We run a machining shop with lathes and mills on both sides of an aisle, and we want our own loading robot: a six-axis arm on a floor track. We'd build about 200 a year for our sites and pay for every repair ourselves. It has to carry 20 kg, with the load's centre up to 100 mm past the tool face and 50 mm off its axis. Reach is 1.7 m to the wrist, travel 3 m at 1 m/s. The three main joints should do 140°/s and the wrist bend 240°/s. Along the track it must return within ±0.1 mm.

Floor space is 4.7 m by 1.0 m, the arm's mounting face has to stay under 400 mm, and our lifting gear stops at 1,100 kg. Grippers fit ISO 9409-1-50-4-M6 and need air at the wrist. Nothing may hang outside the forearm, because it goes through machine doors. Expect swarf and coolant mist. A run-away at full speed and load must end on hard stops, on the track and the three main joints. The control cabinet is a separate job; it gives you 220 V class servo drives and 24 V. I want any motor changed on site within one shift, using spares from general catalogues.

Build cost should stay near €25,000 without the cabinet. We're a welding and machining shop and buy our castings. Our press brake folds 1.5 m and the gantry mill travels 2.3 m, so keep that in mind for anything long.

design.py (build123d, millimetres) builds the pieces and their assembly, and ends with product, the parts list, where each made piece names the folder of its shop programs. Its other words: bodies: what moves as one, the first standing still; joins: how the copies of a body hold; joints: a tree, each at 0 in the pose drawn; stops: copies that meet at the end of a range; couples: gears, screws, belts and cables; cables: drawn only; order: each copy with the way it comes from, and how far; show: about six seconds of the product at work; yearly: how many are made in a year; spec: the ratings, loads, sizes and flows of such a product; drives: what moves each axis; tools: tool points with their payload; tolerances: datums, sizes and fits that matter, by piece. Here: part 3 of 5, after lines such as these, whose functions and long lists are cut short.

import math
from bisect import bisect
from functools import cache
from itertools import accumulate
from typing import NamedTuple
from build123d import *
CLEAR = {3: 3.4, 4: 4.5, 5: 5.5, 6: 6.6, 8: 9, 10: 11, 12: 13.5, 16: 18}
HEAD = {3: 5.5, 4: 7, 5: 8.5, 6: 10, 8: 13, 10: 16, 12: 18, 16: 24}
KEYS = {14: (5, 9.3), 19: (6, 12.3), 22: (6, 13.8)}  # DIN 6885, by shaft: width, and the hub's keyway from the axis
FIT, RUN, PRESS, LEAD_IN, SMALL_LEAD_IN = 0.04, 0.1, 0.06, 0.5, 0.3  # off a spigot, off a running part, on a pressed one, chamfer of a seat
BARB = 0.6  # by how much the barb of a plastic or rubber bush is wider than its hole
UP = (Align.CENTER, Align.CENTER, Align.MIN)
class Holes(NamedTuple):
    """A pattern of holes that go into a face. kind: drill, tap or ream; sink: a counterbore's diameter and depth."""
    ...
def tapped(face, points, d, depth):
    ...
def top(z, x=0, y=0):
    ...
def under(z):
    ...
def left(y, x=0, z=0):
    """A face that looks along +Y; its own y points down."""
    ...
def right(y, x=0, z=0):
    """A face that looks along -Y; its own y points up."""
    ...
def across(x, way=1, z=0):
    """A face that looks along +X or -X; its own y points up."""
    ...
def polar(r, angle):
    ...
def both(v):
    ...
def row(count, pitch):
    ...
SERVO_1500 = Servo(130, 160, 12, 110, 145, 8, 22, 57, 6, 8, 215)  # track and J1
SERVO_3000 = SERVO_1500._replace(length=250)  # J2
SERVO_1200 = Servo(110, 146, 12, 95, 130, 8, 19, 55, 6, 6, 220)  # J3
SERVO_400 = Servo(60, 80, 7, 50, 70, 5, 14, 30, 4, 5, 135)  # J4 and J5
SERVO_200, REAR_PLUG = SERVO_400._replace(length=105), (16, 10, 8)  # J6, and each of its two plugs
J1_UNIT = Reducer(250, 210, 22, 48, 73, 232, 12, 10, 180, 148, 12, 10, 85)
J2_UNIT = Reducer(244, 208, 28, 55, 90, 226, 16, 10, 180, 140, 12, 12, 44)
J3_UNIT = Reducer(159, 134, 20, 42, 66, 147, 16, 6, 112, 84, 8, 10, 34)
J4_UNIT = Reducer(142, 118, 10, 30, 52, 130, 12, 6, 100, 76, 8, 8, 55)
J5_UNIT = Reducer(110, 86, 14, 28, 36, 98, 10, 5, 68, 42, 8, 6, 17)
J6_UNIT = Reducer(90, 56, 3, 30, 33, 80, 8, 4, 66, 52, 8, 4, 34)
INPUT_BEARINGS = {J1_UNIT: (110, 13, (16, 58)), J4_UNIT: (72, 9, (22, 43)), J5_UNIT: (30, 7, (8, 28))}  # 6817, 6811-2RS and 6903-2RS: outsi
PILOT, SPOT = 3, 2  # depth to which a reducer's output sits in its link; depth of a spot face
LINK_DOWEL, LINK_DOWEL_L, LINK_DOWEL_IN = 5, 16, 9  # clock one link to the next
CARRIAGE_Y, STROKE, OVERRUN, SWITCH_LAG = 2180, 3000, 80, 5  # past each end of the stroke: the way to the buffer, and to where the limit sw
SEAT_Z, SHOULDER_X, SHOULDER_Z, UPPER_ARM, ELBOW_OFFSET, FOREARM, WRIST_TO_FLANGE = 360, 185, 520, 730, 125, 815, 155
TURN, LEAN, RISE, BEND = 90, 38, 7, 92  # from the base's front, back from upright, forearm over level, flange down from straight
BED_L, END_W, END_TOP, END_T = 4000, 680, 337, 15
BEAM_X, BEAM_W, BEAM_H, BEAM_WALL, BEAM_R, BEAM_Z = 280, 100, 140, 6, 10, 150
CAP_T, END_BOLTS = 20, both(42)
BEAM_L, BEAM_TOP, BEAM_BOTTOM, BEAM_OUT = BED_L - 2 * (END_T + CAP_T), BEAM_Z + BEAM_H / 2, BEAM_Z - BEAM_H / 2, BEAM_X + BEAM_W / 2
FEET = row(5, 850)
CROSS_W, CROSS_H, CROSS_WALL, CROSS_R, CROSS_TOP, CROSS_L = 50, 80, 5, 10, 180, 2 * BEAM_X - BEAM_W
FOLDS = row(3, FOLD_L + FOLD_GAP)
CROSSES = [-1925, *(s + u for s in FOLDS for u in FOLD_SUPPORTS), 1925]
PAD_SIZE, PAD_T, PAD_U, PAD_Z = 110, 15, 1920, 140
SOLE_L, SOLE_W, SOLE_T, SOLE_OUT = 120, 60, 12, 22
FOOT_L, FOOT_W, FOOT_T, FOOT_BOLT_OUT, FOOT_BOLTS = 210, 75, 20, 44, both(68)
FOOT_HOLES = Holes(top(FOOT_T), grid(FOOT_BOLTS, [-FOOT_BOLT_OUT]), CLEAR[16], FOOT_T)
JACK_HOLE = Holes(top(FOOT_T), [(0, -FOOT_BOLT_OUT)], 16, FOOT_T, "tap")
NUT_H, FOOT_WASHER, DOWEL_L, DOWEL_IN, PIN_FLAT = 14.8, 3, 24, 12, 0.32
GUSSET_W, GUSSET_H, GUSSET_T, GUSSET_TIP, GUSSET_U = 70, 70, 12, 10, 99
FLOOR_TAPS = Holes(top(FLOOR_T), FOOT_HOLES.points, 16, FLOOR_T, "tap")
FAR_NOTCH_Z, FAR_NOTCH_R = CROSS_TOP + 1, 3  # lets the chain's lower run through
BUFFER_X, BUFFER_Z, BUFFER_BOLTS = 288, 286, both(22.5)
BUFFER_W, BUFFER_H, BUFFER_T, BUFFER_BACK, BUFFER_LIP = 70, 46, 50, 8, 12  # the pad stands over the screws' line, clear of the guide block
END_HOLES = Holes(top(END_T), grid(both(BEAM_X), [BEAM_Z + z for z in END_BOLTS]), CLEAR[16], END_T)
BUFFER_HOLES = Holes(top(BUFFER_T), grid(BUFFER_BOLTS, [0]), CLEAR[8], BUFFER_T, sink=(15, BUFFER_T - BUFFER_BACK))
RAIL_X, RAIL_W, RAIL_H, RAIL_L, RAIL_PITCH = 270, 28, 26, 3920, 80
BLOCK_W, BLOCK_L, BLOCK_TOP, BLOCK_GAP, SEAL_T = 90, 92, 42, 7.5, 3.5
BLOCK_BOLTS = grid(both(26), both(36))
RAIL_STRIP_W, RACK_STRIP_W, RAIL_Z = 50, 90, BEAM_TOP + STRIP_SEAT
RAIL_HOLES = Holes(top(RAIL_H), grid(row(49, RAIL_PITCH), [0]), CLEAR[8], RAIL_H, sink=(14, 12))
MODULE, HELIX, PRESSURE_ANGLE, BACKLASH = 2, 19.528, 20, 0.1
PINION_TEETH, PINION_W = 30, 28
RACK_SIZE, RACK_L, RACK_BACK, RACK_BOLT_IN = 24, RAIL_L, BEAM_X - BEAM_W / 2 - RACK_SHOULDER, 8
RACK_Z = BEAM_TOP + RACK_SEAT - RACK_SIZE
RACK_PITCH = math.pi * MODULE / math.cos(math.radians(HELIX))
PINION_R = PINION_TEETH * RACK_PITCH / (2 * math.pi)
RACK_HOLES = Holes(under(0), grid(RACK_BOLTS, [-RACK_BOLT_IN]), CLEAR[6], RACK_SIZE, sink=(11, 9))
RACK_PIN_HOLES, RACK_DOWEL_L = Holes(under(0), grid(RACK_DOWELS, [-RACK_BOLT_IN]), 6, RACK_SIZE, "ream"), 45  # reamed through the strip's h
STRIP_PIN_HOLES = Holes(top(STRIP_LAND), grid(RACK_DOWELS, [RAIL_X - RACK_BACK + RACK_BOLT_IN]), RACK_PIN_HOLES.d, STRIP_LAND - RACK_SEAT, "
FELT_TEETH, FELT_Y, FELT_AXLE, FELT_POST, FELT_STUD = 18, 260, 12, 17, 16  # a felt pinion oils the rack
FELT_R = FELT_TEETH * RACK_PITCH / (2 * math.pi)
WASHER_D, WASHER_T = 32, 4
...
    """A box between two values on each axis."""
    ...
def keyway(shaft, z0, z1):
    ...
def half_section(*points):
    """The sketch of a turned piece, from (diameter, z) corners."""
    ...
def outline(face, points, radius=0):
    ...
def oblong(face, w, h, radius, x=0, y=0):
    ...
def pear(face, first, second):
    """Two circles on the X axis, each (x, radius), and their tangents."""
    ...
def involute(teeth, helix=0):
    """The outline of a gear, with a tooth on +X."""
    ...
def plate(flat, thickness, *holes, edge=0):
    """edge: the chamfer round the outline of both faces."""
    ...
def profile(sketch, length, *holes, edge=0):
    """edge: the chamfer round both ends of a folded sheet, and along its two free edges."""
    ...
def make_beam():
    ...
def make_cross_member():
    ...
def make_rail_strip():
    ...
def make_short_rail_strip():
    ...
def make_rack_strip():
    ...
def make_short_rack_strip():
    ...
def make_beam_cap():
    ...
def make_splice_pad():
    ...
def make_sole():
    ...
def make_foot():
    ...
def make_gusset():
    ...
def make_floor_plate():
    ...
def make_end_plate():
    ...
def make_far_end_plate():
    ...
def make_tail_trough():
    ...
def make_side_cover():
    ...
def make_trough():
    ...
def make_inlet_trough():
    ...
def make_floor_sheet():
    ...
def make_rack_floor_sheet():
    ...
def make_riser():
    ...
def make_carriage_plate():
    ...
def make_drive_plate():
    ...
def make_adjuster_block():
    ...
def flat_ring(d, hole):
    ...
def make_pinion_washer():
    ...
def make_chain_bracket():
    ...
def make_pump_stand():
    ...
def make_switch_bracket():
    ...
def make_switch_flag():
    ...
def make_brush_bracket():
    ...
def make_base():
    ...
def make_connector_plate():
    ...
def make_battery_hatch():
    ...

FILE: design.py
def make_j5_sleeve():
    """The bearing's inner face is at z = 0; the leads leave by the slot at the far end."""
    tight, foot, (width, depth, radius) = J5_SLEEVE_SEAT[0] + PRESS, -J5_SLEEVE_SEAT[1], J5_SLEEVE_SLOT
    with BuildPart() as sleeve:
        revolve(half_section((J5_SLEEVE_BORE + 2, foot), (tight - 2 * SMALL_LEAD_IN, foot), (tight, foot + SMALL_LEAD_IN), (tight, -BEARING_FLOAT), (J5_SLEEVE_D, -BEARING_FLOAT), (J5_SLEEVE_D, J5_SLEEVE_L),
                             (J5_SLEEVE_BORE + 2 * LEAD_IN, J5_SLEEVE_L), (J5_SLEEVE_BORE, J5_SLEEVE_L - LEAD_IN), (J5_SLEEVE_BORE, foot + 1)), Axis.Z)
        extrude(oblong(across(0, z=J5_SLEEVE_L), width, 2 * depth, radius), J5_SLEEVE_D, mode=Mode.SUBTRACT)
    return sleeve.part


def make_j6_plate():
    with BuildPart() as disc:
        rod(Plane.XY, J6_UNIT.flange, J6_PLATE_T)
        for face, seat, depth in ((top(J6_PLATE_T), J6_UNIT.spigot, J6_PLATE_SPIGOT + 0.5), (under(0), SERVO_200.spigot, J6_PLATE_T)):
            bore(face, seat + J6_GLAND[0], J6_GLAND[1], 0)
            bore(face.offset(-J6_GLAND[1]), seat, depth - J6_GLAND[1], SMALL_LEAD_IN)
        drill(J6_PLATE_HOLES, J6_PLATE_TAPS, J6_PLATE_PINS)
    return disc.part


def make_tool_flange():
    with BuildPart() as flange:
        rod(top(-FLANGE_PILOT), FLANGE_D, FLANGE_T + FLANGE_PILOT - FLANGE_STEP_L)
        chamfer(flange.faces().sort_by(Axis.Z)[-1].edges(), 1)
        rod(Plane.XY, FLANGE_STEP, FLANGE_T)
        chamfer(flange.faces().sort_by(Axis.Z)[-1].edges(), LEAD_IN)
        bore(under(-FLANGE_PILOT), J6_UNIT.output, FLANGE_PILOT)
        tube(*FLANGE_GROOVE[:2], 0, FLANGE_GROOVE[2], Mode.SUBTRACT)
        bore(top(FLANGE_T), FLANGE_RECESS, FLANGE_RECESS_DEPTH)
        drill(FLANGE_TAPS, FLANGE_PIN, FLANGE_HOLES)
    return flange.part


# ---- Bought pieces


def tube(d, hole, z0, z1, mode=Mode.ADD):
    extrude(Pos(0, 0, z0) * flat_ring(d, hole), z1 - z0, mode=mode)


def hexagon(face, flats):
    with BuildSketch(face) as sketch:
        RegularPolygon(flats / 2, 6, major_radius=False)
    return sketch.sketch


@cache
def make_screw(standard, d, length):
    with BuildPart() as screw:
        rod(under(0), d, length)
        chamfer(screw.faces().sort_by(Axis.Z)[0].edges(), min(0.12 * d, 0.6))
        if standard == "ISO4017":
            extrude(hexagon(Plane.XY, 1.5 * d), 0.625 * d)
        elif standard == "ISO4026":
            extrude(hexagon(Plane.XY, d / 2), -0.4 * length, mode=Mode.SUBTRACT)
        else:
            height = d if standard == "ISO4762" else 0.55 * d
            rod(Plane.XY, HEAD[d] if standard == "ISO4762" else round(1.9 * d, 1) - 1.2 * (d == 8), height)
            (chamfer if standard == "ISO4762" else fillet)(screw.faces().sort_by(Axis.Z)[-1].edges(), 0.08 * d if standard == "ISO4762" else 0.45 * d)
            extrude(hexagon(top(height), (0.8 if standard == "ISO4762" else 0.6) * d), -0.55 * height, mode=Mode.SUBTRACT)
    return screw.part


def make_nut(d, flats, height):
    with BuildPart() as nut:
        extrude(hexagon(Plane.XY, flats), height)
        Hole(d / 2)
    return nut.part


def make_dowel(d, length):
    with BuildPart() as dowel:
        rod(Plane.XY, d, length)
        chamfer(dowel.edges().filter_by(GeomType.CIRCLE), d / 10)
    return dowel.part


def make_diamond_pin(d, length, shank):
    with BuildPart() as pin:
        rod(Plane.XY, d + 0.015, shank)
        rod(top(shank), d - FIT, length - shank)
        chamfer([*pin.edges().group_by(Axis.Z)[0], *pin.edges().group_by(Axis.Z)[-1]], d / 10)
        for angle in (30, 150, 210, 330):  # relieved along the line to the round dowel
            with Locations(Rot(0, 0, angle) * Pos((PIN_FLAT + 0.5) * d, 0, shank)):
                Box(d, 2 * d, length, align=UP, mode=Mode.SUBTRACT)
    return pin.part


def make_eye_bolt():
    with BuildPart() as eye:
        rod(under(0), EYE_TAPS.d, EYE_STUD)
        boss(Plane.XY, EYE_COLLAR, EYE_COLLAR_H, draft=15)
        with Locations(right(0, z=EYE_D / 2 + 1).location):
            Torus((EYE_D + EYE_HOLE) / 4, (EYE_D - EYE_HOLE) / 4)
    return eye.part


def make_ring(d, hole, width):
    return plate(flat_ring(d, hole), width)


def make_bearing_inner_ring():
    """With its seals, and its balls as one ring."""
    with BuildPart() as ring:
        add(make_ring(BALL_CIRCLE + BALL_D / 2, BEARING_BORE, BEARING_W))
        with Locations((0, 0, BEARING_W / 2)):
            Torus(BALL_CIRCLE / 2, BALL_D / 2)
    return ring.part


def make_bearing_outer_ring():
    """The balls in its groove hold it along the axis."""
    with BuildPart() as ring:
        add(make_ring(BEARING_D, BALL_CIRCLE + BALL_D / 2 + RUN, BEARING_W))
        with Locations((0, 0, BEARING_W / 2)):
            Torus(BALL_CIRCLE / 2, (BALL_D + RUN) / 2, mode=Mode.SUBTRACT)
    return ring.part


def make_o_ring(inner, cord):
    with BuildPart() as ring:
        Torus((inner + cord) / 2, cord / 2)
    return ring.part


def end_tap(z, d):
    return tapped(top(z), [(0, 0)], d, 2.5 * d)


def keyed_end(shaft, z0, z1, screw):
    """A shaft's end with its key and its tapped centre hole."""
    width, to = KEYS[shaft]
    rod(top(z0), shaft - 0.02, z1 - z0)
    block((0, to - 0.3), both(width / 2 - 0.01), (z0 + 2, z1 - 2))
    drill(end_tap(z1, screw))


def octagon(z, flats):
    with BuildSketch(top(z)) as sketch:
        RegularPolygon(flats / 2, 8, major_radius=False, rotation=22.5)
    return sketch.sketch


def sockets(servo):
    """Where the power and the encoder lead meet a servo. The smallest has angled plugs on its rear face, inside its outline, which look along J5."""
    out = servo.frame / 2 + (42 if servo.frame > 100 else 1)
    if servo.frame > 100:
        return (out, 0, 72 - servo.length), (out - 16, 0, 20 - servo.length)
    return [(REAR_PLUG[0] / 2, -y, -servo.length - REAR_PLUG[2] / 2) if servo == SERVO_200 else (out, -y, 18 - servo.length) for y in both(6)]


@cache
def make_servo_case(servo):
    cap = 0.3 * servo.frame
    with BuildPart() as case:
        rod(under(0), servo.corner, servo.flange)
        block(both(servo.frame / 2), both(servo.frame / 2), (-servo.flange, 0), Mode.INTERSECT)
        extrude(octagon(0, servo.frame - 2), cap - servo.length)  # stator and brake
        tube(2 * servo.frame, servo.frame - 6, 0.75 * (cap - servo.length) - 2, 0.75 * (cap - servo.length), Mode.SUBTRACT)
        rod(top(-servo.length), 0.72 * servo.frame if servo.frame > 100 else servo.frame - 3, cap)  # encoder
        fillet(case.faces().sort_by(Axis.Z)[0].edges(), 0.05 * servo.frame)
        rod(Plane.XY, servo.spigot - FIT, servo.shoulder - 1)
        for x, y, z in sockets(servo):
            if servo == SERVO_200:
                extrude(oblong(top(-servo.length), *REAR_PLUG[:2], 1, 0, y), -REAR_PLUG[2])
            else:
                rod(Plane((x, y, z), z_dir=(-1, 0, 0)), 30 if servo.frame > 100 else 10, x - 0.25 * servo.frame)
        for d, _, z0, z1 in (ring for rings in servo.insides().values() for ring in rings):
            rod(top(z0), d, z1 - z0, Mode.SUBTRACT)
        rod(top(12 - servo.length), servo.bearing()[1] + RUN, servo.length, Mode.SUBTRACT)
        drill(Holes(top(0), servo.bolts(), CLEAR[servo.screw], servo.flange))
    return case.part


@cache
def make_servo_rotor(servo):
    (_, gap, z0, z1), = servo.insides()["stator"]
    with BuildPart() as rotor:
        rod(top(13 - servo.length), servo.bearing()[1], servo.length - 13 + servo.shoulder)
        rod(top(z0 + RUN), gap - 1, z1 - z0 - 2 * RUN)  # magnets
        keyed_end(servo.shaft, servo.shoulder, servo.shaft_l, servo.end_screw)
    return rotor.part


CYCLOIDAL = (J1_UNIT, J2_UNIT, J3_UNIT)
SEALED = (*CYCLOIDAL, J6_UNIT)  # those whose output's lip seal is drawn
LIP_SEAL = 12, 4  # by how much it is wider than the carrier, and its width


def races(unit):
    """A reducer's main bearings: outside, bore, width, and where each stands."""
    return (unit.output + 14, unit.output - 6, 13, (9, unit.length - 16)) if unit in CYCLOIDAL else (unit.output + 8, unit.output - 10, 8, (13,))


def input_races(unit):
    """Cuts the seats of the two bearings of an input that a gear or a belt pulls aside."""
    outside, width, stands = INPUT_BEARINGS.get(unit, (0, 0, ()))
    for z in stands:
        rod(top(z), outside, width, Mode.SUBTRACT)


def output_taps(unit):
    return tapped(under(0), unit.out_bolts(), unit.out_screw, 2.25 * unit.out_screw if unit != J5_UNIT else 12)


def case_holes(unit):
    return Holes(under(unit.front), unit.bolts(), CLEAR[unit.screw], unit.seat - unit.front, sink=(7.5, 5) if unit == J6_UNIT else ())


def make_reducer_case(unit):
    outside, _, width, stands = races(unit)
    with BuildPart() as case:
        rod(top(min(unit.front, 4)), unit.spigot - FIT, unit.length - min(unit.front, 4))
        rod(top(unit.front), unit.flange, unit.seat - unit.front)
        rod(Plane.XY, unit.output + RUN, unit.length - (0 if unit in CYCLOIDAL else 9), Mode.SUBTRACT)
        rod(Plane.XY, unit.bore + RUN, unit.length, Mode.SUBTRACT)
        for z in stands:
            rod(top(z), outside, width, Mode.SUBTRACT)
        if unit in CYCLOIDAL:  # seat of the lip seal, and groove of the O-ring
            rod(top(4), unit.output + LIP_SEAL[0], LIP_SEAL[1], Mode.SUBTRACT)
            tube(unit.flange, unit.spigot - 3.2, unit.seat + 3, unit.seat + 5.8, Mode.SUBTRACT)
        if unit == J6_UNIT:
            rod(top(J6_LIP_SEAL[2]), *J6_LIP_SEAL[:2], Mode.SUBTRACT)
        input_races(unit)
        drill(case_holes(unit))
    return case.part


def make_reducer_output(unit):
    outside, inside, width, stands = races(unit)
    with BuildPart() as output:
        rod(Plane.XY, unit.output - FIT, unit.length - (0 if unit in CYCLOIDAL else 9 + RUN))
        for z in stands:
            tube(outside, inside - RUN, z - RUN / 2, z + width + RUN / 2, Mode.SUBTRACT)
        rod(top(INPUT_BEARINGS[unit][2][0] - 1 if unit in (J1_UNIT, J5_UNIT) else 0), unit.bore + RUN, unit.length, Mode.SUBTRACT)
        input_races(unit)
        if unit == J1_UNIT:
            rod(Plane.XY, J1_GEAR_BORE, unit.length, Mode.SUBTRACT)
            rod(top(0, GREASE_R), GREASE_WAY, INPUT_BEARINGS[unit][2][0], Mode.SUBTRACT)
        if unit in CYCLOIDAL:  # room of the input's gear, and groove of the O-ring
            rod(top(30 - RUN), unit.bore + 13, 12 + 2 * RUN, Mode.SUBTRACT)
            tube(face_ring(unit) + 5.6, face_ring(unit), 0, 1.6, Mode.SUBTRACT)
        else:
            rod(top(unit.length - 20 - RUN), 0.62 * unit.output + RUN, 20, Mode.SUBTRACT)
        drill(output_taps(unit))
    return output.part


def face_ring(unit):
    return unit.out_pcd - 2 * unit.out_screw - 6


J1_HUB_TOP, J4_HUB_TOP, J5_SHOULDER = J1_GEAR_Z + PILOT - J1_Z, J4_X - J4_PULLEY_X, J5_MOTOR_Y + SERVO_400.shoulder + PULLEY_HUB_L - J5_PULLEY_HUB_L - J5_Y
J1_HUB_TAPS = tapped(top(J1_HUB_TOP), J1_GEAR_HOLES.points, 5, 12)
J4_HUB_TAPS = tapped(top(J4_HUB_TOP), J4_PULLEY_HOLES.points, 4, 9)
J5_SHAFT_END = J5_MOTOR_Y + SERVO_400.shaft_l - J5_Y
DIRECT = {J2_UNIT: (SERVO_3000, MOTOR_Y - OUTPUT_Y, 20), J3_UNIT: (SERVO_1200, MOTOR_Y - OUTPUT_Y, 20), J6_UNIT: (SERVO_200, J6_Z - WRIST_FACE, 4)}  # motor, its face, and the input's tip


def make_reducer_input(unit):
    """The input gear of a cycloidal reducer, or the wave generator of a strain-wave gear."""
    with BuildPart() as part:
        if unit in CYCLOIDAL:
            rod(top(30), unit.bore + 12, 12)
        else:
            rod(top(unit.length - 20), 0.62 * unit.output, 9)
        if unit in DIRECT:
            servo, face, tip = DIRECT[unit]
            rod(top(tip), unit.bore, face - servo.shoulder - tip)
            rod(top(face - servo.shaft_l - 0.5), servo.shaft, servo.shaft_l, Mode.SUBTRACT)
            keyway(servo.shaft, face - servo.shaft_l, face)
            rod(Plane.XY, CLEAR[servo.end_screw], face, Mode.SUBTRACT)
        elif unit == J5_UNIT:
            start = INPUT_BEARINGS[unit][2][0]
            rod(top(start), unit.bore - FIT, J5_SHOULDER - start)
            keyed_end(SERVO_400.shaft, J5_SHOULDER, J5_SHAFT_END, SERVO_400.end_screw)
        else:
            start, end, hollow, taps = (INPUT_BEARINGS[unit][2][0], J1_HUB_TOP, J1_GEAR_BORE, J1_HUB_TAPS) if unit == J1_UNIT else (2, J4_HUB_TOP, J4_BORE, J4_HUB_TAPS)
            rod(top(start), unit.bore - FIT, end - start)
            rod(Plane.XY, hollow, end, Mode.SUBTRACT)
            drill(taps)
    return part.part


PLANET_TAPS = tapped(under(0), SERVO_1500.bolts(), 8, 16)
PLANET_HOLES = Holes(under(PLANET_ADAPTER), DRIVE_PLATE_TAPS.points, CLEAR[8], PLANET_FLANGE_T)
PLANET_SHOULDER, PLANET_END = DRIVE_Z - PINION_Z - PINION_W, DRIVE_Z - PINION_Z - 1


def make_planetary_case():
    with BuildPart() as case:
        rod(Plane.XY, SERVO_1500.corner + 6, PLANET_ADAPTER)
        block(both(SERVO_1500.frame / 2), both(SERVO_1500.frame / 2), (0, PLANET_ADAPTER), Mode.INTERSECT)
        rod(top(PLANET_ADAPTER), PLANET_FLANGE, PLANET_FLANGE_T)
        rod(top(PLANET_ADAPTER), PLANET_D, PLANET_L - PLANET_ADAPTER)
        bore(under(0), SERVO_1500.spigot, 5.5)
        rod(Plane.XY, 40 + RUN, PLANET_L, Mode.SUBTRACT)
        rod(top(70 - RUN), 72 + RUN, 50 + 2 * RUN, Mode.SUBTRACT)  # ring gear
        drill(PLANET_TAPS, PLANET_HOLES)
    return case.part


def make_planetary_sun():
    with BuildPart() as sun:
        rod(top(SERVO_1500.shoulder), 40, 62)
        rod(top(68), 14, 34)
        rod(top(70), 50, 6)
        rod(Plane.XY, SERVO_1500.shaft, SERVO_1500.shaft_l + 1, Mode.SUBTRACT)
        keyway(SERVO_1500.shaft, 0, SERVO_1500.shaft_l)
    return sun.part


def make_planetary_carrier():
    with BuildPart() as carrier:
        tube(72, 14 + RUN, 76 + RUN, 103)
        rod(top(103), 72, 17)
        rod(top(120), 40, PLANET_L - 120)
        rod(top(PLANET_L), 30, PLANET_SHOULDER - PLANET_L)
        keyed_end(SERVO_1500.shaft, PLANET_SHOULDER, PLANET_END, SERVO_1500.end_screw)
    return carrier.part


def helical(teeth, width):
    twist = 360 * width * math.tan(math.radians(HELIX)) / (teeth * RACK_PITCH)
    return Solid.extrude_linear_with_rotation(involute(teeth, HELIX).rotate(Axis.Z, -twist / 2), (0, 0, 0), (0, 0, width), twist)


def make_track_pinion():
    with BuildPart() as pinion:
        add(helical(PINION_TEETH, PINION_W))
        bore(top(PINION_W), SERVO_1500.shaft, PINION_W)
        keyway(SERVO_1500.shaft, 0, PINION_W)
    return pinion.part


def make_felt_pinion():
    with BuildPart() as pinion:
        add(helical(FELT_TEETH, RACK_SIZE))
        bore(top(RACK_SIZE), FELT_AXLE + RUN, RACK_SIZE, 0)
    return pinion.part


FELT_DROP = SEAT_Z - PLATE_T - RACK_Z - RACK_SIZE


def make_felt_axle():
    """It hangs from its stud; the oil enters at its side and leaves through the journal."""
    with BuildPart() as axle:
        rod(under(0), FELT_TAP.d, FELT_STUD)
        extrude(hexagon(Plane.XY, FELT_POST), FELT_DROP - RUN)
        rod(Plane.XY, FELT_AXLE, FELT_DROP + RACK_SIZE + RUN)
        rod(top(FELT_DROP + RACK_SIZE + RUN), FELT_POST, 2)
    return axle.part


def make_belt(first, second, span):
    with BuildPart() as belt:
        extrude(pear(Plane.XY, (0, first / 2 + BELT_T), (span, second / 2 + BELT_T)), BELT_W)
        extrude(pear(Plane.XY, (0, first / 2), (span, second / 2)), BELT_W, mode=Mode.SUBTRACT)
    return belt.part


def rail_section(play=0):
    half = [(RAIL_W / 2, 0), (RAIL_W / 2, 7), (RAIL_W / 2 - 4, 11), (RAIL_W / 2 - 4, 15), (RAIL_W / 2, 19), (RAIL_W / 2, RAIL_H - 3), (RAIL_W / 2 - 3, RAIL_H)]
    half = [(y + play, z + play * (z == RAIL_H)) for y, z in half]
    return outline(Plane.YZ, [*half, *((-y, z) for y, z in reversed(half))])


def make_rail():
    return profile(rail_section(), RAIL_L, RAIL_HOLES)


BLOCK_TAPS = Holes(top(BLOCK_TOP), BLOCK_BOLTS, 10, 16, "tap")


def make_guide_block():
    with BuildPart() as part:
        block(both(BLOCK_L / 2), both(30), (BLOCK_GAP, BLOCK_TOP - 2))
        block(both(35), both(BLOCK_W / 2), (BLOCK_TOP - BLOCK_TAPS.depth, BLOCK_TOP))
        extrude(rail_section(RUN / 2), BLOCK_L, both=True, mode=Mode.SUBTRACT)
        drill(BLOCK_TAPS)
    return part.part


def make_block_seal():
    """The two end seals and the side seals between them."""
    with BuildPart() as seal:
        block(both(BLOCK_L / 2 + SEAL_T), both(30), (BLOCK_GAP - 1.5, BLOCK_TOP - 2))
        block(both(BLOCK_L / 2), both(BLOCK_W), (BLOCK_GAP, BLOCK_TOP), Mode.SUBTRACT)
        extrude(rail_section(RUN / 2), BLOCK_L, both=True, mode=Mode.SUBTRACT)
    return seal.part


def make_rack():
    slope = math.tan(math.radians(PRESSURE_ANGLE)) / math.cos(math.radians(HELIX))
    lean, line = math.tan(math.radians(HELIX)), RACK_SIZE - MODULE
    gap = lambda height: RACK_PITCH / 4 + height * slope
    count = round(RACK_L / RACK_PITCH) + 3
    teeth = [(x + s * gap(h) - lean * RACK_SIZE / 2, line + h) for x in row(count, RACK_PITCH) for s, h in ((-1, MODULE), (-1, -1.25 * MODULE), (1, -1.25 * MODULE), (1, MODULE))]
    with BuildPart() as rack:
        block(both(RACK_L / 2), (0, RACK_SIZE), (0, RACK_SIZE))
        drill(RACK_HOLES, RACK_PIN_HOLES)
        add(Solid.extrude(Face(Wire.make_polygon([(teeth[0][0], 0), (teeth[-1][0], 0), *reversed(teeth)])), (lean * RACK_SIZE, 0, RACK_SIZE)), mode=Mode.INTERSECT)
    return rack.part


def make_buffer():
    with BuildPart() as buffer:
        extrude(oblong(Plane.XY, BUFFER_W, BUFFER_H + BUFFER_LIP, 6, 0, (BUFFER_LIP - BUFFER_H) / 2), BUFFER_BACK)
        extrude(oblong(Plane.XY, BUFFER_W, BUFFER_H, 6, 0, -BUFFER_H / 2), BUFFER_T)
        drill(BUFFER_HOLES)
    return buffer.part


def make_switch():
    return plate(oblong(Plane.XY, 28, 34, 2, 0, SWITCH_NOSE), SWITCH_H, SWITCH_HOLES)


def make_rack_brush():
    with BuildPart() as brush:
        block(both(BRUSH_W / 2), (0, BRUSH_BODY), both(RACK_SIZE / 2))
        block(both(BRUSH_W / 2 - 1), (0, BRUSH_L), both(RACK_SIZE / 2))  # bristles
        drill(BRUSH_TAPS)
    return brush.part


def make_inlet_clamp():
    middle = INLET_Z - CROSS_TOP - SHEET
    with BuildPart() as clamp:
        block(both(INLET_W / 2), both(INLET_D - 3), (0, INLET_FOOT))
        block(both(INLET_W / 2), both(INLET_D / 2 + 2), (0, middle))
        rod(across(-INLET_W / 2, z=middle), INLET_D + 4, INLET_W)
        rod(across(-INLET_W, z=middle), INLET_D, 2 * INLET_W, Mode.SUBTRACT)
        drill(INLET_CLAMP_HOLES)
    return clamp.part


@cache
def drag_chain():
    """Its links from pin to pin: along the trough, round the bend and back to the carriage."""
    turn = CHAIN_LOWER * CHAIN_PITCH
    bend = [(turn + x, CHAIN_R + z) for x, z in (polar(CHAIN_R, 22.5 * k - 90) for k in range(1, 8))]
    pins = [*((k * CHAIN_PITCH, 0) for k in range(CHAIN_LOWER + 1)), *bend, *((turn - k * CHAIN_PITCH, 2 * CHAIN_R) for k in range(CHAIN_UPPER + 1))]
    links = [Pos((a[0] + b[0]) / 2, (a[1] + b[1]) / 2) * Rot(0, 0, math.degrees(math.atan2(b[1] - a[1], b[0] - a[0]))) for a, b in zip(pins, pins[1:])]
    side = Plane.XZ.location
    with BuildPart() as chain:
        with BuildSketch(Plane.XZ.offset(-CHAIN_W / 2), Plane.XZ.offset(CHAIN_W / 2 - CHAIN_SIDE)):
            with Locations(*links):
                RectangleRounded(CHAIN_PITCH, CHAIN_H, 7)
            with Locations(*pins[1:-1]):
                Circle(CHAIN_H / 2 - 3)
        extrude(amount=CHAIN_SIDE)
        first, *lids = [side * link * Pos(0, z) for link in links for z in both(CHAIN_H / 2 - 6.5)]
        with Locations(first):
            Box(24, 6, CHAIN_W - 2)  # only a bar under the first link, ordered in place of its lid, where the bed's leads rise from the trough
        with Locations(*lids):
            Box(CHAIN_PITCH - 0.5, 6, CHAIN_W - 2)  # lids that close the links; in the bend the bought ones overlap
    return chain.part


def make_lying_chain():
    with BuildPart() as run:
        add(drag_chain())
        split(bisect_by=top(CHAIN_H / 2 + RUN), keep=Keep.BOTTOM)
    return run.part


def make_chain_loop():
    with BuildPart() as loop:
        add(drag_chain())
        split(bisect_by=top(CHAIN_H / 2 + 3 * RUN), keep=Keep.TOP)
    return loop.part


def make_chain_end():
    with BuildPart() as end:
        block((-14, CHAIN_END_L), both(CHAIN_W / 2), (0, CHAIN_END_T))
        for side in both(1):
            block((0, CHAIN_END_L), (side * (CHAIN_W / 2 - CHAIN_SIDE), side * CHAIN_W / 2), (0, CHAIN_H))
        drill(CHAIN_END_HOLES)
    return end.part


def make_tie_bar():
    with BuildPart() as bar:
        block((12, 26), both(CHAIN_W / 2 - CHAIN_SIDE), (CHAIN_H - 8, CHAIN_H - 2))
    return bar.part


def make_pump_tank():
    with BuildPart() as tank:
        extrude(oblong(top(PUMP_TANK[0]), PUMP_W, PUMP_D, 18), PUMP_TANK[1] - PUMP_TANK[0])
        fillet(tank.faces().sort_by(Axis.Z)[0].edges(), 5)
        extrude(oblong(top(PUMP_TANK[0] + 4), PUMP_W - 6, PUMP_D - 6, 15), PUMP_H, mode=Mode.SUBTRACT)
    return tank.part


def make_pump_head():
    lid = top(PUMP_TANK[1])
    with BuildPart() as head:
        extrude(oblong(lid, PUMP_W + 4, 2 * PUMP_BACK, 18), PUMP_LID)
        extrude(oblong(lid, 66, 76, 6, 8), PUMP_H - PUMP_TANK[1])  # motor and timer
        rod(top(PUMP_TANK[1], -48), 30, PUMP_LID + 14)  # filler cap
        rod(under(PUMP_TANK[1]), 40, PUMP_TANK[1] - PUMP_TANK[0] - 12)
        drill(PUMP_TAPS)
    return head.part


LEVER_PEGS = 11, 27


def lever_pegs(z, play=0, mode=Mode.ADD):
    with Locations(*(across(0).location * Pos(y, z) for y in both(LEVER_PIVOT))):
        Cylinder((5 + play) / 2, LEVER_W, mode=mode)


def make_socket():
    with BuildPart() as socket:
        extrude(oblong(Plane.XY, SOCKET_W, 113, 4), SOCKET_HOLES.depth)
        extrude(oblong(Plane.XY, SOCKET_W, 93, 6), 18)
        extrude(oblong(top(-18), SOCKET_CUT[0] - 2, SOCKET_CUT[1] - 2, 3), 44)
        lever_pegs(LEVER_PEGS[0])
        drill(SOCKET_HOLES)
    return socket.part


def make_plug():
    with BuildPart() as plug:
        extrude(oblong(top(18), SOCKET_W, 93, 6), 44)
        fillet(plug.faces().sort_by(Axis.Z)[-1].edges(), 5)
        rod(top(62, 0, -GLAND_UP), 32, 18)
        lever_pegs(LEVER_PEGS[1])
        extrude(oblong(top(18), SOCKET_CUT[0] - 2, SOCKET_CUT[1] - 2, 3), 8, mode=Mode.SUBTRACT)
    return plug.part

def make_lever():
    """A stirrup that turns on the socket's pegs and hooks over the plug's; it is drawn shut, with its hooks closed."""
    low, high = LEVER_PEGS
    with BuildPart() as lever:
        extrude(outline(Plane.YZ, [(LEVER_PIVOT - 7, low - 6), (LEVER_PIVOT + 9, low - 6), (LEVER_REACH, high), (LEVER_REACH, high + 12), (LEVER_PIVOT - 7, high + 7)], 3), LEVER_W / 2 - 1, both=True)
        block(both(SOCKET_W / 2 + 2), (0, LEVER_REACH - 10), (0, 2 * high), Mode.SUBTRACT)
        for z in LEVER_PEGS:
            lever_pegs(z, RUN, Mode.SUBTRACT)
    return lever.part


SPACER_TAP = Holes(top(STANDOFF), [(0, 0)], 3, STANDOFF, "tap")


def make_spacer():
    return plate(hexagon(Plane.XY, 5.5), STANDOFF, SPACER_TAP)


def make_damper(d, length, screw):
    with BuildPart() as damper:
        rod(Plane.XY, d, length)
        fillet(damper.faces().sort_by(Axis.Z)[-1].edges(), 3)
        bore(top(length), d / 2, 0.75 * length, 0)
        rod(under(0), *screw)
    return damper.part


def make_bush(d, hole, depth, collar):
    """A grommet for a hole of d. Its barb is squeezed in a deep hole, and catches behind a thin wall."""
    with BuildPart() as bush:
        revolve(half_section((hole, collar), (d + 4, collar), (d + 4, 0), (d + 0.2, 0), (d + 0.2, 1 - depth), (d + BARB, 1 - depth), (d - 0.4, -depth), (hole, -depth)), Axis.Z)
    return bush.part


def make_lead_grip():
    with BuildPart() as grip:
        rod(Plane.XY, J5_SLEEVE_BORE + 2 * GRIP_SQUEEZE, GRIP_L)
        chamfer(grip.edges().filter_by(GeomType.CIRCLE), GRIP_SQUEEZE + LEAD_IN)
        extrude(oblong(Plane.XY, 2 * FLAT_LEAD[0] + 5, FLAT_LEAD[1] + 2 * RUN, 1), GRIP_L, mode=Mode.SUBTRACT)
    return grip.part


def make_conduit_fitting():
    root, width = FITTING_GROOVE
    with BuildPart() as fitting:
        tube(CONDUIT_SEAT - 2 * RUN, CONDUIT_D + 2, -FITTING_L, 0)
        tube(CONDUIT_SEAT + 4, CONDUIT_D + 2, 0, 6)
        tube(CONDUIT_SEAT, root, -FITTING_SCREW_IN - width / 2, width / 2 - FITTING_SCREW_IN, Mode.SUBTRACT)
    return fitting.part


CLAMP_TAPS = tapped(top(CLAMP_DROP), CLAMP_BOLTS, 5, 13)


def make_conduit_clamp():
    with BuildPart() as clamp:
        extrude(oblong(Plane.YZ, 94, 2 * CLAMP_DROP, 3), CLAMP_W / 2, both=True)
        rod(across(-CLAMP_W), CONDUIT_D + 2, 2 * CLAMP_W, Mode.SUBTRACT)
        drill(CLAMP_TAPS)
    return clamp.part


def make_harness_clamp():
    drop = DECK_UNDER - HARNESS_Z
    with BuildPart() as clamp:
        rod(under(0), HARNESS_TAP.d, HARNESS_STUD)
        extrude(hexagon(Plane.XY, 13), drop)
        rod(right(8, z=drop), 54, 16)
        rod(right(20, z=drop), 46, 40, Mode.SUBTRACT)
    return clamp.part


def make_air_fitting():
    with BuildPart() as fitting:
        extrude(hexagon(Plane.XY, 12), 8)
        rod(top(8), 12, AIR_OUT - 8)
        rod(under(0), 6, AIR_STUD)
        rod(under(0), 4.4, AIR_IN)  # barb
        rod(top(-AIR_IN), 3, AIR_IN + AIR_OUT, Mode.SUBTRACT)
    return fitting.part


def make_air_elbow():
    with BuildPart() as elbow:
        add(make_air_fitting())
        rod(top(AIR_OUT), 10, AIR_ELBOW - AIR_OUT)
        rod(across(7, -1, AIR_ELBOW), 13, 28)
        rod(top(AIR_OUT), 3, AIR_ELBOW - AIR_OUT, Mode.SUBTRACT)
        rod(across(2, -1, AIR_ELBOW), 6, 23, Mode.SUBTRACT)
    return elbow.part


def make_grease_nipple():
    with BuildPart() as nipple:
        extrude(hexagon(Plane.XY, 10), 5)
        rod(top(5), 6.5, 8)
        fillet(nipple.faces().sort_by(Axis.Z)[-1].edges(), 2)
        rod(under(0), GREASE_WAY, AIR_STUD)
        rod(under(0), 4.4, AIR_IN)  # barb
        rod(top(-AIR_IN), 2, 2 * AIR_IN, Mode.SUBTRACT)
    return nipple.part


def make_grease_fitting():
    with BuildPart() as fitting:
        extrude(hexagon(Plane.XY, 10), GREASE_OUT)
        rod(under(0), GREASE_WAY, GREASE_STUD)
        rod(top(-GREASE_STUD), 3, GREASE_STUD + GREASE_OUT, Mode.SUBTRACT)
    return fitting.part


def make_junction():
    length, width, height = JUNCTION_SIZE
    with BuildPart() as junction:
        extrude(oblong(Plane.XY, length, width, 2), height)
        extrude(oblong(Plane.XY, 14, 42, 3), JUNCTION_FOOT)
        drill(JUNCTION_HOLES)
    return junction.part


def lug_tail(d):
    """Where the lead enters an earth lug."""
    return d + 12, 0, 3


def make_earth_lug(d):
    with BuildPart() as earth_lug:
        tube(1.8 * d, d + 0.5, 0, LUG_T)
        block((0.7 * d, d + 4), both(3), (0, LUG_T))
        with Locations((d + 8, 0, 3)):
            Box(8, 6, 6)  # crimped barrel
    return earth_lug.part


# ---- Where everything stands

RIGHT, LEFT = (Pos(0, BED_L / 2, 0) * Rot(0, 0, turn) for turn in (90, -90))
SIDES, FLIP, HERE = (RIGHT, LEFT), Rot(180, 0, 0), Pos()
BEAMS = [side * Pos(0, -BEAM_X, BEAM_Z) for side in SIDES]
ENDS = [right(END_T).location, Pos(0, BED_L, 0) * Rot(0, 0, 180) * right(END_T).location]
FOOT_PLACES = [side * Pos(u, -BEAM_OUT, 0) for side in SIDES for u in FEET]
FEET_UP = [place * Pos(0, 0, BEAM_BOTTOM) for place in FOOT_PLACES]
RAILS = [side * Pos(0, -RAIL_X, RAIL_Z) for side in SIDES]
STRIPS = [side * Pos(0, -RAIL_X, BEAM_TOP) for side in SIDES]
RACK = LEFT * Pos(0, -RACK_BACK, RACK_Z)
COVERS = [side * right(-BEAM_OUT, u, COVER_SCREW_Z).location for side in SIDES for u in FOLDS]
DECKS = [side * Pos(0, -DECK_X, CROSS_TOP) for side in SIDES]
TROUGHS = [RIGHT * Pos(u, 0, CROSS_TOP) for u in FOLDS]
TAIL = RIGHT * Pos((BED_L + TAIL_L) / 2, 0, FAR_NOTCH_Z - TAIL_T)
INLET = TROUGHS[0] * INLET_HOLES.face.location
BUFFERS = [end * Pos(x, BUFFER_Z, 0) * FLIP for end in ENDS for x in both(BUFFER_X)]
SHELVES = [BEAMS[0] * BEAM_SHELF_TAPS.face.location * Pos(u, 0, 0) * Rot(0, 0, 180) for u in SWITCHES]
SWITCH_PLACES = [shelf * SHELF_TAPS.face.location for shelf in SHELVES]
CHAIN = Pos(0, CHAIN_START, CHAIN_Z) * Rot(0, 0, 90)
FIXED_END = RIGHT * Pos(CROSSES[0], 0, CROSS_TOP + SHEET)

SEAT = Pos(0, CARRIAGE_Y, SEAT_Z)
PLATE = SEAT * Pos(0, 0, -PLATE_T)
BLOCKS = [Pos(s * RAIL_X, CARRIAGE_Y + y, RAIL_Z) * Rot(0, 0, 90 * s) for s in both(1) for y in RISER_Y]
RISERS = [place * Pos(0, 0, BLOCK_TOP) for place in BLOCKS]
DRIVE_SEAT, ADJUSTER = SEAT * Pos(DRIVE_X, DRIVE_Y, 0), SEAT * Pos(ADJUSTER_X, DRIVE_Y, 0)
DRIVE_WASHERS = [DRIVE_SEAT * Pos(x, y, DRIVE_PLATE_T) for x, y in DRIVE_BOLTS]
DRIVE = Pos(DRIVE_X, CARRIAGE_Y + DRIVE_Y, DRIVE_Z) * FLIP
ROLLED, FELT_ROLLED = (Rot(0, 0, math.degrees((CARRIAGE_Y + y - BED_L / 2) / r)) for y, r in ((DRIVE_Y, PINION_R), (FELT_Y, FELT_R)))
PINION = Pos(DRIVE_X, CARRIAGE_Y + DRIVE_Y, PINION_Z) * ROLLED
FELT, FELT_HANGER = Pos(FELT_X, CARRIAGE_Y + FELT_Y, RACK_Z) * FELT_ROLLED, FELT_TAP.from_behind().seats(PLATE)[0] * Rot(0, 0, 30)
PUMP, BRACKET = SEAT * Pos(PUMP_X, PUMP_Y, 0), SEAT * Pos(0, BRACKET_Y, 0)
HANGERS = [PLATE * Pos(BRUSH_X, y, 0) * Rot(0, 0, 90) for y in BRUSH_Y]
BRUSHES = [hanger * Pos(BRUSH_IN, 0, -BRUSH_DROP) for hanger in HANGERS]
MOVING_END = SEAT * Pos(0, CHAIN_END_Y, BRACKET_H) * Rot(0, 0, 90)
FLAG, PINS = RISERS[2] * FLAG_TAPS.face.location, PLATE_PINS.seats(PLATE, lift=-DOWEL_IN)
PANEL = SEAT * left(BOX_Y, z=BOX_Z).location
SOCKET_PLACES = [PANEL * Pos(x, 0, PANEL_T) for x in SOCKETS]
HATCH_PLACE = PANEL * HATCH_TAPS.face.location
BOARD = HATCH_PLACE * Pos(0, 0, -STANDOFF) * FLIP
GREASE_NIPPLE, GREASE_FITTING = PANEL_GREASE_HOLE.seats(PANEL)[0], DECK_GREASE_TAP.seats(SEAT)[0]

SHOULDER = SEAT * Pos(SHOULDER_X, 0, SHOULDER_Z)
UPPER = SHOULDER * right(ARM_Y).location * Rot(0, 0, 90 + LEAN)
ELBOW = SHOULDER * Rot(0, -LEAN, 0) * Pos(0, 0, UPPER_ARM) * Rot(0, LEAN - RISE, 0)
FORE = ELBOW * Pos(0, 0, ELBOW_OFFSET) * Rot(0, 90, 0)
FORK = ELBOW * Pos(FOREARM, 0, ELBOW_OFFSET)
WRIST = FORK * Rot(0, BEND - 90, 0)

# Each reducer's frame, and each motor's
J1 = SEAT * Pos(0, 0, J1_Z)
J2, J3 = SHOULDER * left(OUTPUT_Y).location, ELBOW * left(OUTPUT_Y).location
J2_OUT, J3_OUT = UPPER * Pos(0, 0, PILOT) * FLIP, UPPER * Pos(UPPER_ARM, 0, PILOT) * FLIP
J4, J5, J6 = FORE * Pos(0, 0, J4_X) * FLIP, FORK * left(J5_Y).location, WRIST * Pos(0, 0, -J6_Z)
J5_OUT = WRIST * left(J5_Y).location
J1_IN = SEAT * Rot(0, 0, J1_MOTOR_ANGLE)
M1_SHAFT = SEAT * Pos(*J1_MOTOR, J1_MOTOR_Z) * Rot(0, 0, J1_MOTOR_ANGLE) * FLIP
M1 = M1_SHAFT * Rot(0, 0, -90)
M2, M3 = SHOULDER * right(MOTOR_Y).location * Rot(0, 0, -90), ELBOW * right(MOTOR_Y).location * Rot(0, 0, -90)
M4_PLATE = ELBOW * Pos(J4_MOTOR_X, 0, J4_MOTOR_Z) * Rot(0, 90, 0)
M4, M5 = M4_PLATE * Rot(0, 0, -90), FORK * left(J5_MOTOR_Y, -J5_BELT_SPAN).location
M6_PLATE = WRIST * Pos(0, 0, -WRIST_FACE) * FLIP
M6 = M6_PLATE * Rot(0, 0, 90)
PULLEYS, J5_PULLEY = [motor * Pos(0, 0, SERVO_400.shoulder) for motor in (M4, M5)], J5 * Pos(0, 0, J5_SHOULDER)
PULLEY_ENDS = [*(place * Pos(0, 0, PULLEY_L) for place in PULLEYS), J5_PULLEY * Pos(0, 0, J5_PULLEY_HUB_L + PULLEY_FLANGE_T + PULLEY_W)]
J4_PULLEY, FLANGE = J4 * Pos(0, 0, J4_HUB_TOP), J6 * FLIP
J1_GEAR, J1_PINION = J1_IN * Pos(0, 0, J1_GEAR_Z), M1_SHAFT * Pos(0, 0, SERVO_1500.shoulder + J1_PINION_L) * FLIP
STOP_PIN = SEAT * Pos(-J1_STOP_R, 0, STOP_LUG_Z)
SLEEVE, STUB = SEAT * Pos(0, 0, DECK_UNDER), FORK * left(-CHEEK_Y).location
J5_SLEEVE = WRIST * right(BEARING_W - WRIST_HALF).location
AIR_FITTINGS = [*AIR_TAP.seats(FORK), *PANEL_AIR_HOLE.seats(PANEL)]
EARTH, BED_EARTH = EARTH_TAP.seats(PLATE)[0] * Rot(0, 0, 90), BED_EARTH_TAP.seats(BEAMS[0])[0] * Rot(0, 0, 180)
TROUGH_EARTH, ARM_EARTH = TROUGH_EARTH_HOLE.seats(TROUGHS[0])[0] * Rot(0, 0, 90), ARM_EARTH_TAP.seats(UPPER)[0]
JUNCTION_PLACE = FORK * JUNCTION_TAPS.face.location
OUTLETS = [*J1_OUTLET.seats(SEAT, lift=-2), *J2_OUTLET.seats(SEAT, lift=-1), *J3_OUTLET.seats(ELBOW, lift=-1)]
LINK_DOWELS = [place for holes, frame in ((COLLAR_PINS[1], FORE), (FORK_PIN, FORK), (WRIST_PINS, WRIST)) for place in holes.seats(frame, lift=-LINK_DOWEL_IN)]
HORN_FLANKS = [UPPER * taps.face.location for taps in BUMPER_TAPS]
HOOD = ELBOW * BACK_TAPS.face.location
CAPS = [FORK * taps.face.location for taps in CAP_TAPS]
CLAMPS = [UPPER * Pos(x, 0, ARM_FACE - ARM_WALL - CLAMP_DROP) for x in CLAMP_X]
SPOUT, ENTRY = SEAT * right(SPOUT_Y, SPOUT_X, SPOUT_Z).location, ELBOW * right(ENTRY_Y, ENTRY_X, ENTRY_Z).location
GROMMETS = [ELBOW * left(GROMMET_Y, GROMMET_X, GROMMET_Z).location, SEAT * left(OUTLET_Y, OUTLET_X, OUTLET_Z).location]


def motor_seats(frame, servo):
    return Holes(under(-servo.flange), servo.bolts(), 0, 0).seats(frame)


def tip_seat(frame, unit):
    return [frame * Pos(0, 0, DIRECT[unit][2]) * FLIP]


CAP, BUTTON, HEX, SET = "ISO4762", "ISO7380", "ISO4017", "ISO4026"
SET_SCREW_TOP = FITTING_GROOVE[0] / 2 + FITTING_SCREW_L
SCREWS = {  # name: standard, size, length, body, places
    "Jack bolt": (HEX, 16, 110, "bed", JACK_HOLE.seats(*FEET_UP, lift=30)),
    "Hold-down bolt": (HEX, 16, 100, "bed", FOOT_HOLES.seats(*FEET_UP, lift=FOOT_WASHER)),
    "End plate bolt": (HEX, 16, 40, "bed", END_HOLES.seats(*ENDS)),
    "Buffer screw": (CAP, 8, 20, "bed", BUFFER_HOLES.seats(*BUFFERS)),
    "Rail screw": (CAP, 8, 30, "bed", RAIL_HOLES.seats(*RAILS)),
    "Rack screw": (CAP, 6, 25, "bed", RACK_HOLES.seats(RACK)),
    "Side cover screw": (BUTTON, 6, 12, "bed", COVER_HOLES.seats(*COVERS)),
    "Sheet screw": (BUTTON, 5, 12, "bed", [*DECK_HOLES.seats(*DECKS), *TROUGH_HOLES.seats(*TROUGHS), *CHAIN_END_HOLES.seats(FIXED_END)]),
    "Inlet screw": (BUTTON, 5, 12, "bed", INLET_CLAMP_HOLES.seats(INLET)),
    "Bed earth screw": (CAP, 6, 10, "bed", [BED_EARTH * Pos(0, 0, LUG_T)]),
    "Trough earth screw": (CAP, 6, 10, "bed", [TROUGH_EARTH * Pos(0, 0, LUG_T)]),
    "Switch bracket screw": (CAP, 5, 12, "bed", SHELF_HOLES.seats(*SHELVES)),
    "Switch screw": (CAP, 4, 16, "bed", SWITCH_HOLES.seats(*SWITCH_PLACES)),
    "Block screw": (CAP, 10, 30, "carriage", RISER_HOLES.seats(*RISERS)),
    "Riser screw": (CAP, 8, 25, "carriage", PLATE_HOLES.seats(PLATE)),
    "Drive plate screw, thread lock": (CAP, 10, 35, "carriage", [place * Pos(0, 0, DRIVE_WASHER[2]) for place in DRIVE_WASHERS]),
    "Adjuster block screw": (CAP, 8, 35, "carriage", ADJUSTER_HOLES.seats(ADJUSTER)),
    "Mesh pull screw": (CAP, 6, 40, "carriage", PULL_HOLES.seats(ADJUSTER)),
    "Mesh stop screw, thread lock": (CAP, 6, 30, "carriage", PUSH_TAP.seats(ADJUSTER, lift=30 - ADJUSTER_W - ADJUSTER_GAP)),
    "Track reducer screw": (CAP, 8, 20, "carriage", PLANET_HOLES.seats(DRIVE)),
    "Track motor screw": (CAP, 8, 25, "carriage", motor_seats(DRIVE, SERVO_1500)),
    "Track pinion screw, thread lock": (BUTTON, 8, 20, "pinion", [PINION * Pos(0, 0, -WASHER_T) * FLIP]),
    "Pump screw": (CAP, 6, 16, "carriage", PUMP_HOLES.seats(PUMP)),
    "Bracket screw, thread lock": (CAP, 6, 16, "carriage", [*BRACKET_HOLES.seats(BRACKET), *STAND_HOLES.seats(PUMP)]),
    "Chain end screw": (BUTTON, 5, 16, "carriage", CHAIN_END_HOLES.seats(MOVING_END)),
    "Earth screw": (CAP, 10, 16, "carriage", [EARTH * Pos(0, 0, LUG_T)]),
    "Flag screw": (BUTTON, 5, 12, "carriage", FLAG_HOLES.seats(FLAG)),
    "Brush bracket screw": (CAP, 5, 12, "carriage", HANGER_HOLES.seats(*HANGERS)),
    "Rack brush screw": (CAP, 4, 12, "carriage", BRUSH_HOLES.seats(*HANGERS)),
    "Base screw": (CAP, 16, 40, "carriage", BASE_HOLES.seats(SEAT)),
    "Connector plate screw, thread lock": (BUTTON, 5, 10, "carriage", PANEL_HOLES.seats(PANEL)),
    "Socket screw": (CAP, 4, 8, "carriage", SOCKET_HOLES.seats(*SOCKET_PLACES)),
    "Hatch screw": (BUTTON, 4, 6, "carriage", HATCH_HOLES.seats(HATCH_PLACE)),
    "Spacer screw": (BUTTON, 3, 6, "carriage", HATCH_BOARD_HOLES.seats(HATCH_PLACE)),
    "Board screw": (CAP, 3, 8, "carriage", BOARD_HOLES.seats(BOARD)),
    "Sleeve screw": (CAP, 5, 16, "carriage", SLEEVE_HOLES.seats(SLEEVE)),
    "J1 carrier screw": (CAP, 10, 40, "carriage", DECK_BOLTS.seats(SEAT)),
    "J1 case screw": (CAP, 10, 45, "turret", case_holes(J1_UNIT).seats(J1)),
    "J1 gear screw, thread lock": (CAP, 5, 25, "J1 input", J1_GEAR_HOLES.seats(J1_GEAR)),
    "J1 pinion screw, thread lock": (BUTTON, 8, 20, "J1 rotor", [J1_PINION * Pos(0, 0, -WASHER_T) * FLIP]),
    "J1 motor screw": (CAP, 8, 25, "turret", motor_seats(M1, SERVO_1500)),
    "Stop pin screw, thread lock": (CAP, 8, 20, "turret", STOP_SPOT.seats(SEAT, lift=-SPOT)),
    "J2 case screw": (CAP, 10, 45, "turret", case_holes(J2_UNIT).seats(J2)),
    "J2 motor screw, thread sealant": (CAP, 8, 25, "turret", motor_seats(M2, SERVO_3000)),
    "Spout set screw, thread lock": (SET, 5, FITTING_SCREW_L, "turret", SPOUT_TAP.seats(SEAT, lift=SET_SCREW_TOP - SPOUT_R)),
    "J2 input screw, thread lock": (CAP, 8, 55, "J2 rotor", tip_seat(J2, J2_UNIT)),
    "J2 carrier screw": (CAP, 12, 45, "upper arm", ARM_BOLTS[0].seats(UPPER, lift=HUB_WASHERS[12][2])),
    "J3 carrier screw": (CAP, 10, 40, "upper arm", ARM_BOLTS[1].seats(UPPER, lift=HUB_WASHERS[10][2])),
    "Grease plug, thread sealant": (CAP, 10, 16, "upper arm", GREASE_TAPS.seats(UPPER)),
    "Clamp screw": (CAP, 5, 16, "upper arm", ARM_CLAMP_HOLES.seats(UPPER)),
    "Arm earth screw": (CAP, 6, 10, "upper arm", [ARM_EARTH * Pos(0, 0, LUG_T)]),
    "J3 case screw": (CAP, 6, 35, "elbow", case_holes(J3_UNIT).seats(J3)),
    "J3 motor screw, thread sealant": (CAP, 8, 25, "elbow", motor_seats(M3, SERVO_1200)),
    "J3 input screw, thread lock": (CAP, 6, 55, "J3 rotor", tip_seat(J3, J3_UNIT)),
    "J4 case screw": (CAP, 6, 35, "elbow", case_holes(J4_UNIT).seats(J4)),
    "J4 pulley screw, thread lock": (CAP, 4, 20, "J4 input", J4_PULLEY_HOLES.seats(J4_PULLEY)),
    "J4 motor screw": (CAP, 5, 12, "elbow", motor_seats(M4, SERVO_400)),
    "J4 motor pulley screw, thread lock": (BUTTON, 5, 12, "J4 rotor", [PULLEY_ENDS[0] * Pos(0, 0, PULLEY_FLANGE_T)]),
    "J4 plate screw": (CAP, 5, 12, "elbow", LEDGE_TAPS.seats(ELBOW, lift=MOTOR_PLATE_T)),
    "Rear cover screw": (CAP, 5, 16, "elbow", HOOD_HOLES.seats(HOOD)),
    "Elbow plug": (CAP, 6, 10, "elbow", [place for taps in TOP_TAPS for place in taps.seats(ELBOW)]),
    "Entry set screw, thread lock": (SET, 5, FITTING_SCREW_L, "elbow", ENTRY_TAP.seats(ELBOW, lift=SET_SCREW_TOP - ENTRY_R - 1)),
    "Collar screw": (CAP, 8, 30, "forearm", COLLAR_HOLES.seats(FORE)),
    "Tube screw": (CAP, 6, 30, "forearm", TUBE_HOLES.seats(FORE)),
    "Fork screw": (CAP, 8, 30, "forearm", TUBE_LIP_HOLES.seats(FORE)),
    "Tube plug": (CAP, 6, 10, "forearm", PLUG_TAP.seats(FORE)),
    "Fork plug": (CAP, 6, 10, "forearm", SPARE_AIR_TAP.seats(FORK)),
    "J5 case screw": (CAP, 5, 22, "forearm", case_holes(J5_UNIT).from_behind().seats(J5)),
    "J5 pulley screw, thread lock": (BUTTON, 5, 12, "J5 input", [PULLEY_ENDS[2] * Pos(0, 0, PULLEY_FLANGE_T)]),
    "J5 motor screw": (CAP, 5, 12, "forearm", motor_seats(M5, SERVO_400)),
    "J5 motor pulley screw, thread lock": (BUTTON, 5, 12, "J5 rotor", [PULLEY_ENDS[1] * Pos(0, 0, PULLEY_FLANGE_T)]),
    "J5 plate screw": (CAP, 5, 12, "forearm", J5_PLATE_TAPS.seats(FORK, lift=MOTOR_PLATE_T)),
    "Stub screw": (CAP, 5, 16, "forearm", STUB_HOLES.seats(STUB)),
    "Junction screw": (CAP, 4, 10, "forearm", JUNCTION_HOLES.seats(JUNCTION_PLACE)),
    "Wrist cover screw": (CAP, 4, 16, "forearm", CAP_SCREW_HOLES.seats(*CAPS)),

    "J5 output screw": (CAP, 6, 16, "wrist", WRIST_BOLTS.seats(WRIST)),
    "J6 motor screw": (CAP, 5, 14, "wrist", motor_seats(M6, SERVO_200)),
    "J6 case screw": (CAP, 4, 40, "wrist", case_holes(J6_UNIT).seats(J6)),
    "J6 input screw, thread lock": (BUTTON, 5, 12, "J6 rotor", tip_seat(J6, J6_UNIT)),
    "Flange screw": (CAP, 4, 20, "flange", FLANGE_HOLES.seats(FLANGE)),
}


def screws(name):
    return [place * make_screw(*SCREWS[name][:3]) for place in SCREWS[name][4]]


def copies(piece, places):
    return [place * piece for place in places]


def main_bearings(frame, unit):
    outside, hole, width, stands = races(unit)
    return copies(make_ring(outside, hole, width), [frame * Pos(0, 0, z) for z in stands])


def input_bearings(frame, unit):
    outside, width, stands = INPUT_BEARINGS[unit]
    return copies(make_ring(outside, unit.bore, width), [frame * Pos(0, 0, z) for z in stands])


def inside(frame, servo, part):
    return [frame * Pos(0, 0, z0) * make_ring(d, hole, z1 - z0) for d, hole, z0, z1 in servo.insides()[part]]


def lip_seal(frame, unit):
    return frame * Pos(0, 0, 4) * make_ring(unit.output + LIP_SEAL[0] + 0.2, unit.output - FIT, LIP_SEAL[1])


def case_ring(frame, unit):
    return frame * Pos(0, 0, unit.seat + 4.4) * make_o_ring(unit.spigot - 3.2, 2)


def output_ring(frame, unit):
    return frame * Pos(0, 0, 0.6) * make_o_ring(face_ring(unit), 2)


if __name__ == "__main__":
    servo_1500, rotor_1500, servo_400, rotor_400 = make_servo_case(SERVO_1500), make_servo_rotor(SERVO_1500), make_servo_case(SERVO_400), make_servo_rotor(SERVO_400)
    assembly = Compound(children=[
        *copies(make_beam(), BEAMS),  # Beam
        *copies(make_cross_member(), [Pos(0, BED_L / 2 + u, CROSS_TOP - CROSS_H / 2) for u in CROSSES]),  # Cross member
        STRIPS[0] * make_rail_strip(),  # Rail strip
        STRIPS[0] * make_short_rail_strip(),  # Short rail strip
        STRIPS[1] * make_rack_strip(),  # Rack strip
        STRIPS[1] * make_short_rack_strip(),  # Short rack strip
        *copies(make_beam_cap(), [end * Pos(x, BEAM_Z, -CAP_T) for end in ENDS for x in both(BEAM_X)]),  # Beam cap
        *copies(make_splice_pad(), [side * right(-BEAM_OUT, u, PAD_Z).location for side in SIDES for u in both(PAD_U)]),  # Splice pad
        *copies(make_sole(), [side * Pos(u, -BEAM_OUT, BEAM_BOTTOM - SOLE_T) for side in SIDES for u in both(PAD_U)]),  # Sole
        *copies(make_foot(), FEET_UP),  # Foot
        *copies(make_gusset(), [foot * across(u + GUSSET_T / 2, -1, FOOT_T).location for foot in FEET_UP for u in both(GUSSET_U)]),  # Gusset
        *copies(make_floor_plate(), FOOT_PLACES),  # Floor plate
        *copies(make_nut(16, 24, NUT_H), [*FLOOR_TAPS.seats(*FOOT_PLACES), *JACK_HOLE.seats(*FEET_UP)]),  # Lock nut
        *copies(make_ring(30, 17, FOOT_WASHER), FOOT_HOLES.seats(*FEET_UP)),  # Foot washer
        ENDS[0] * make_end_plate(),  # End plate
        ENDS[1] * make_far_end_plate(),  # Far end plate
        TAIL * make_tail_trough(),  # Tail trough
        *copies(make_buffer(), BUFFERS),  # Buffer
        *copies(make_rail(), RAILS),  # Rail
        RACK * make_rack(),  # Rack
        *copies(make_dowel(RACK_PIN_HOLES.d, RACK_DOWEL_L), STRIP_PIN_HOLES.seats(STRIPS[1], lift=-RACK_DOWEL_L)),  # Rack dowel
        *copies(make_side_cover(), COVERS),  # Side cover
        DECKS[0] * make_floor_sheet(),  # Floor sheet
        DECKS[1] * make_rack_floor_sheet(),  # Rack floor sheet
        TROUGHS[0] * make_inlet_trough(),  # Inlet trough
        *copies(make_trough(), TROUGHS[1:]),  # Trough
        INLET * make_inlet_clamp(),  # Inlet clamp
        left(SHEET, z=INLET_Z).location * make_ring(INLET_D, INLET_BORE, INLET_L),  # Inlet clamp lining
        *copies(make_nut(5, 8, 6.2), INLET_HOLES.from_behind().seats(TROUGHS[0])),  # Inlet nut
        *copies(make_switch_bracket(), SHELVES),  # Switch bracket
        *copies(make_switch(), SWITCH_PLACES[:2]),  # Limit switch
        SWITCH_PLACES[2] * make_switch(),  # Home switch
        *copies(make_bush(LEAD_D, LEAD_D - 2, 7, 1.5), [*BEAM_WAYS[0].seats(BEAMS[0]), *PANEL_LEAD_HOLE.seats(PANEL)]),  # Switch lead bush
        *copies(make_bush(WAY_D, WAY_D - 3, 7, 1.5), [*BEAM_WAYS[1].seats(BEAMS[0]), *TROUGH_WAY.seats(TROUGHS[0])]),  # Lead bush
        CHAIN * make_lying_chain(),  # Drag chain
        CHAIN * make_chain_loop(),  # Drag chain loop
        *copies(make_chain_end(), [FIXED_END, MOVING_END]),  # Chain end
        *copies(make_tie_bar(), [FIXED_END, MOVING_END]),  # Chain end tie bar
        *copies(make_nut(5, 8, 6.2), BRACKET_TOP_HOLES.from_behind().seats(BRACKET)),  # Chain end nut
        *copies(make_guide_block(), BLOCKS),  # Guide block
        *copies(make_block_seal(), BLOCKS),  # Block seal
        *copies(make_riser(), RISERS),  # Riser
        PLATE * make_carriage_plate(),  # Carriage plate
        DRIVE_SEAT * make_drive_plate(),  # Drive plate
        *copies(make_ring(*DRIVE_WASHER), DRIVE_WASHERS),  # Drive plate washer
        ADJUSTER * make_adjuster_block(),  # Adjuster block
        DRIVE * make_planetary_case(),  # Track reducer case
        DRIVE * make_planetary_sun(),  # Track reducer sun
        Pos(DRIVE_X, CARRIAGE_Y + DRIVE_Y, DRIVE_Z) * ROLLED * FLIP * make_planetary_carrier(),  # Track reducer carrier
        DRIVE * servo_1500,  # Track motor
        DRIVE * rotor_1500,  # Track motor rotor
        *inside(DRIVE, SERVO_1500, "stator"),  # Track motor stator
        *inside(DRIVE, SERVO_1500, "bearing"),  # Track motor bearing
        *inside(DRIVE, SERVO_1500, "brake"),  # Track motor brake
        *inside(DRIVE, SERVO_1500, "encoder"),  # Track motor encoder
        PINION * make_track_pinion(),  # Track pinion
        FELT * make_felt_pinion(),  # Felt pinion
        FELT_HANGER * make_felt_axle(),  # Felt pinion axle
        *copies(make_pinion_washer(), [place * Pos(0, 0, -WASHER_T) for place in (PINION, J1_PINION)]),  # Pinion washer
        PUMP * make_pump_stand(),  # Pump stand
        PUMP * make_pump_tank(),  # Oil tank
        PUMP * make_pump_head(),  # Oil pump
        BRACKET * make_chain_bracket(),  # Chain bracket
        FLAG * make_switch_flag(),  # Switch flag
        *copies(make_brush_bracket(), HANGERS),  # Brush bracket
        *copies(make_rack_brush(), BRUSHES),  # Rack brush
        EARTH * make_earth_lug(EARTH_TAP.d),  # Earth lug
        *copies(make_earth_lug(BED_EARTH_TAP.d), [BED_EARTH, TROUGH_EARTH]),  # Bed earth lug
        TROUGH_EARTH_HOLE.from_behind().seats(TROUGHS[0])[0] * make_nut(6, 10, 5.2),  # Trough earth nut
        PINS[0] * make_dowel(PLATE_PINS.d, DOWEL_L),  # Base dowel
        PINS[1] * Rot(0, 0, Vector(1, 0).get_signed_angle(Vector(BASE_PINS[1]) - Vector(BASE_PINS[0]), Vector(0, 0, 1))) * make_diamond_pin(PLATE_PINS.d, DOWEL_L, DOWEL_IN),  # Diamond pin
        SEAT * make_base(),  # Base
        *copies(make_eye_bolt(), EYE_TAPS.seats(SEAT)),  # Eye bolt
        PANEL * make_connector_plate(),  # Connector plate
        HATCH_PLACE * make_battery_hatch(),  # Battery hatch
        GREASE_NIPPLE * make_grease_nipple(),  # Grease nipple
        PANEL_GREASE_HOLE.from_behind().seats(PANEL)[0] * make_nut(6, 10, 5.2),  # Grease nipple nut
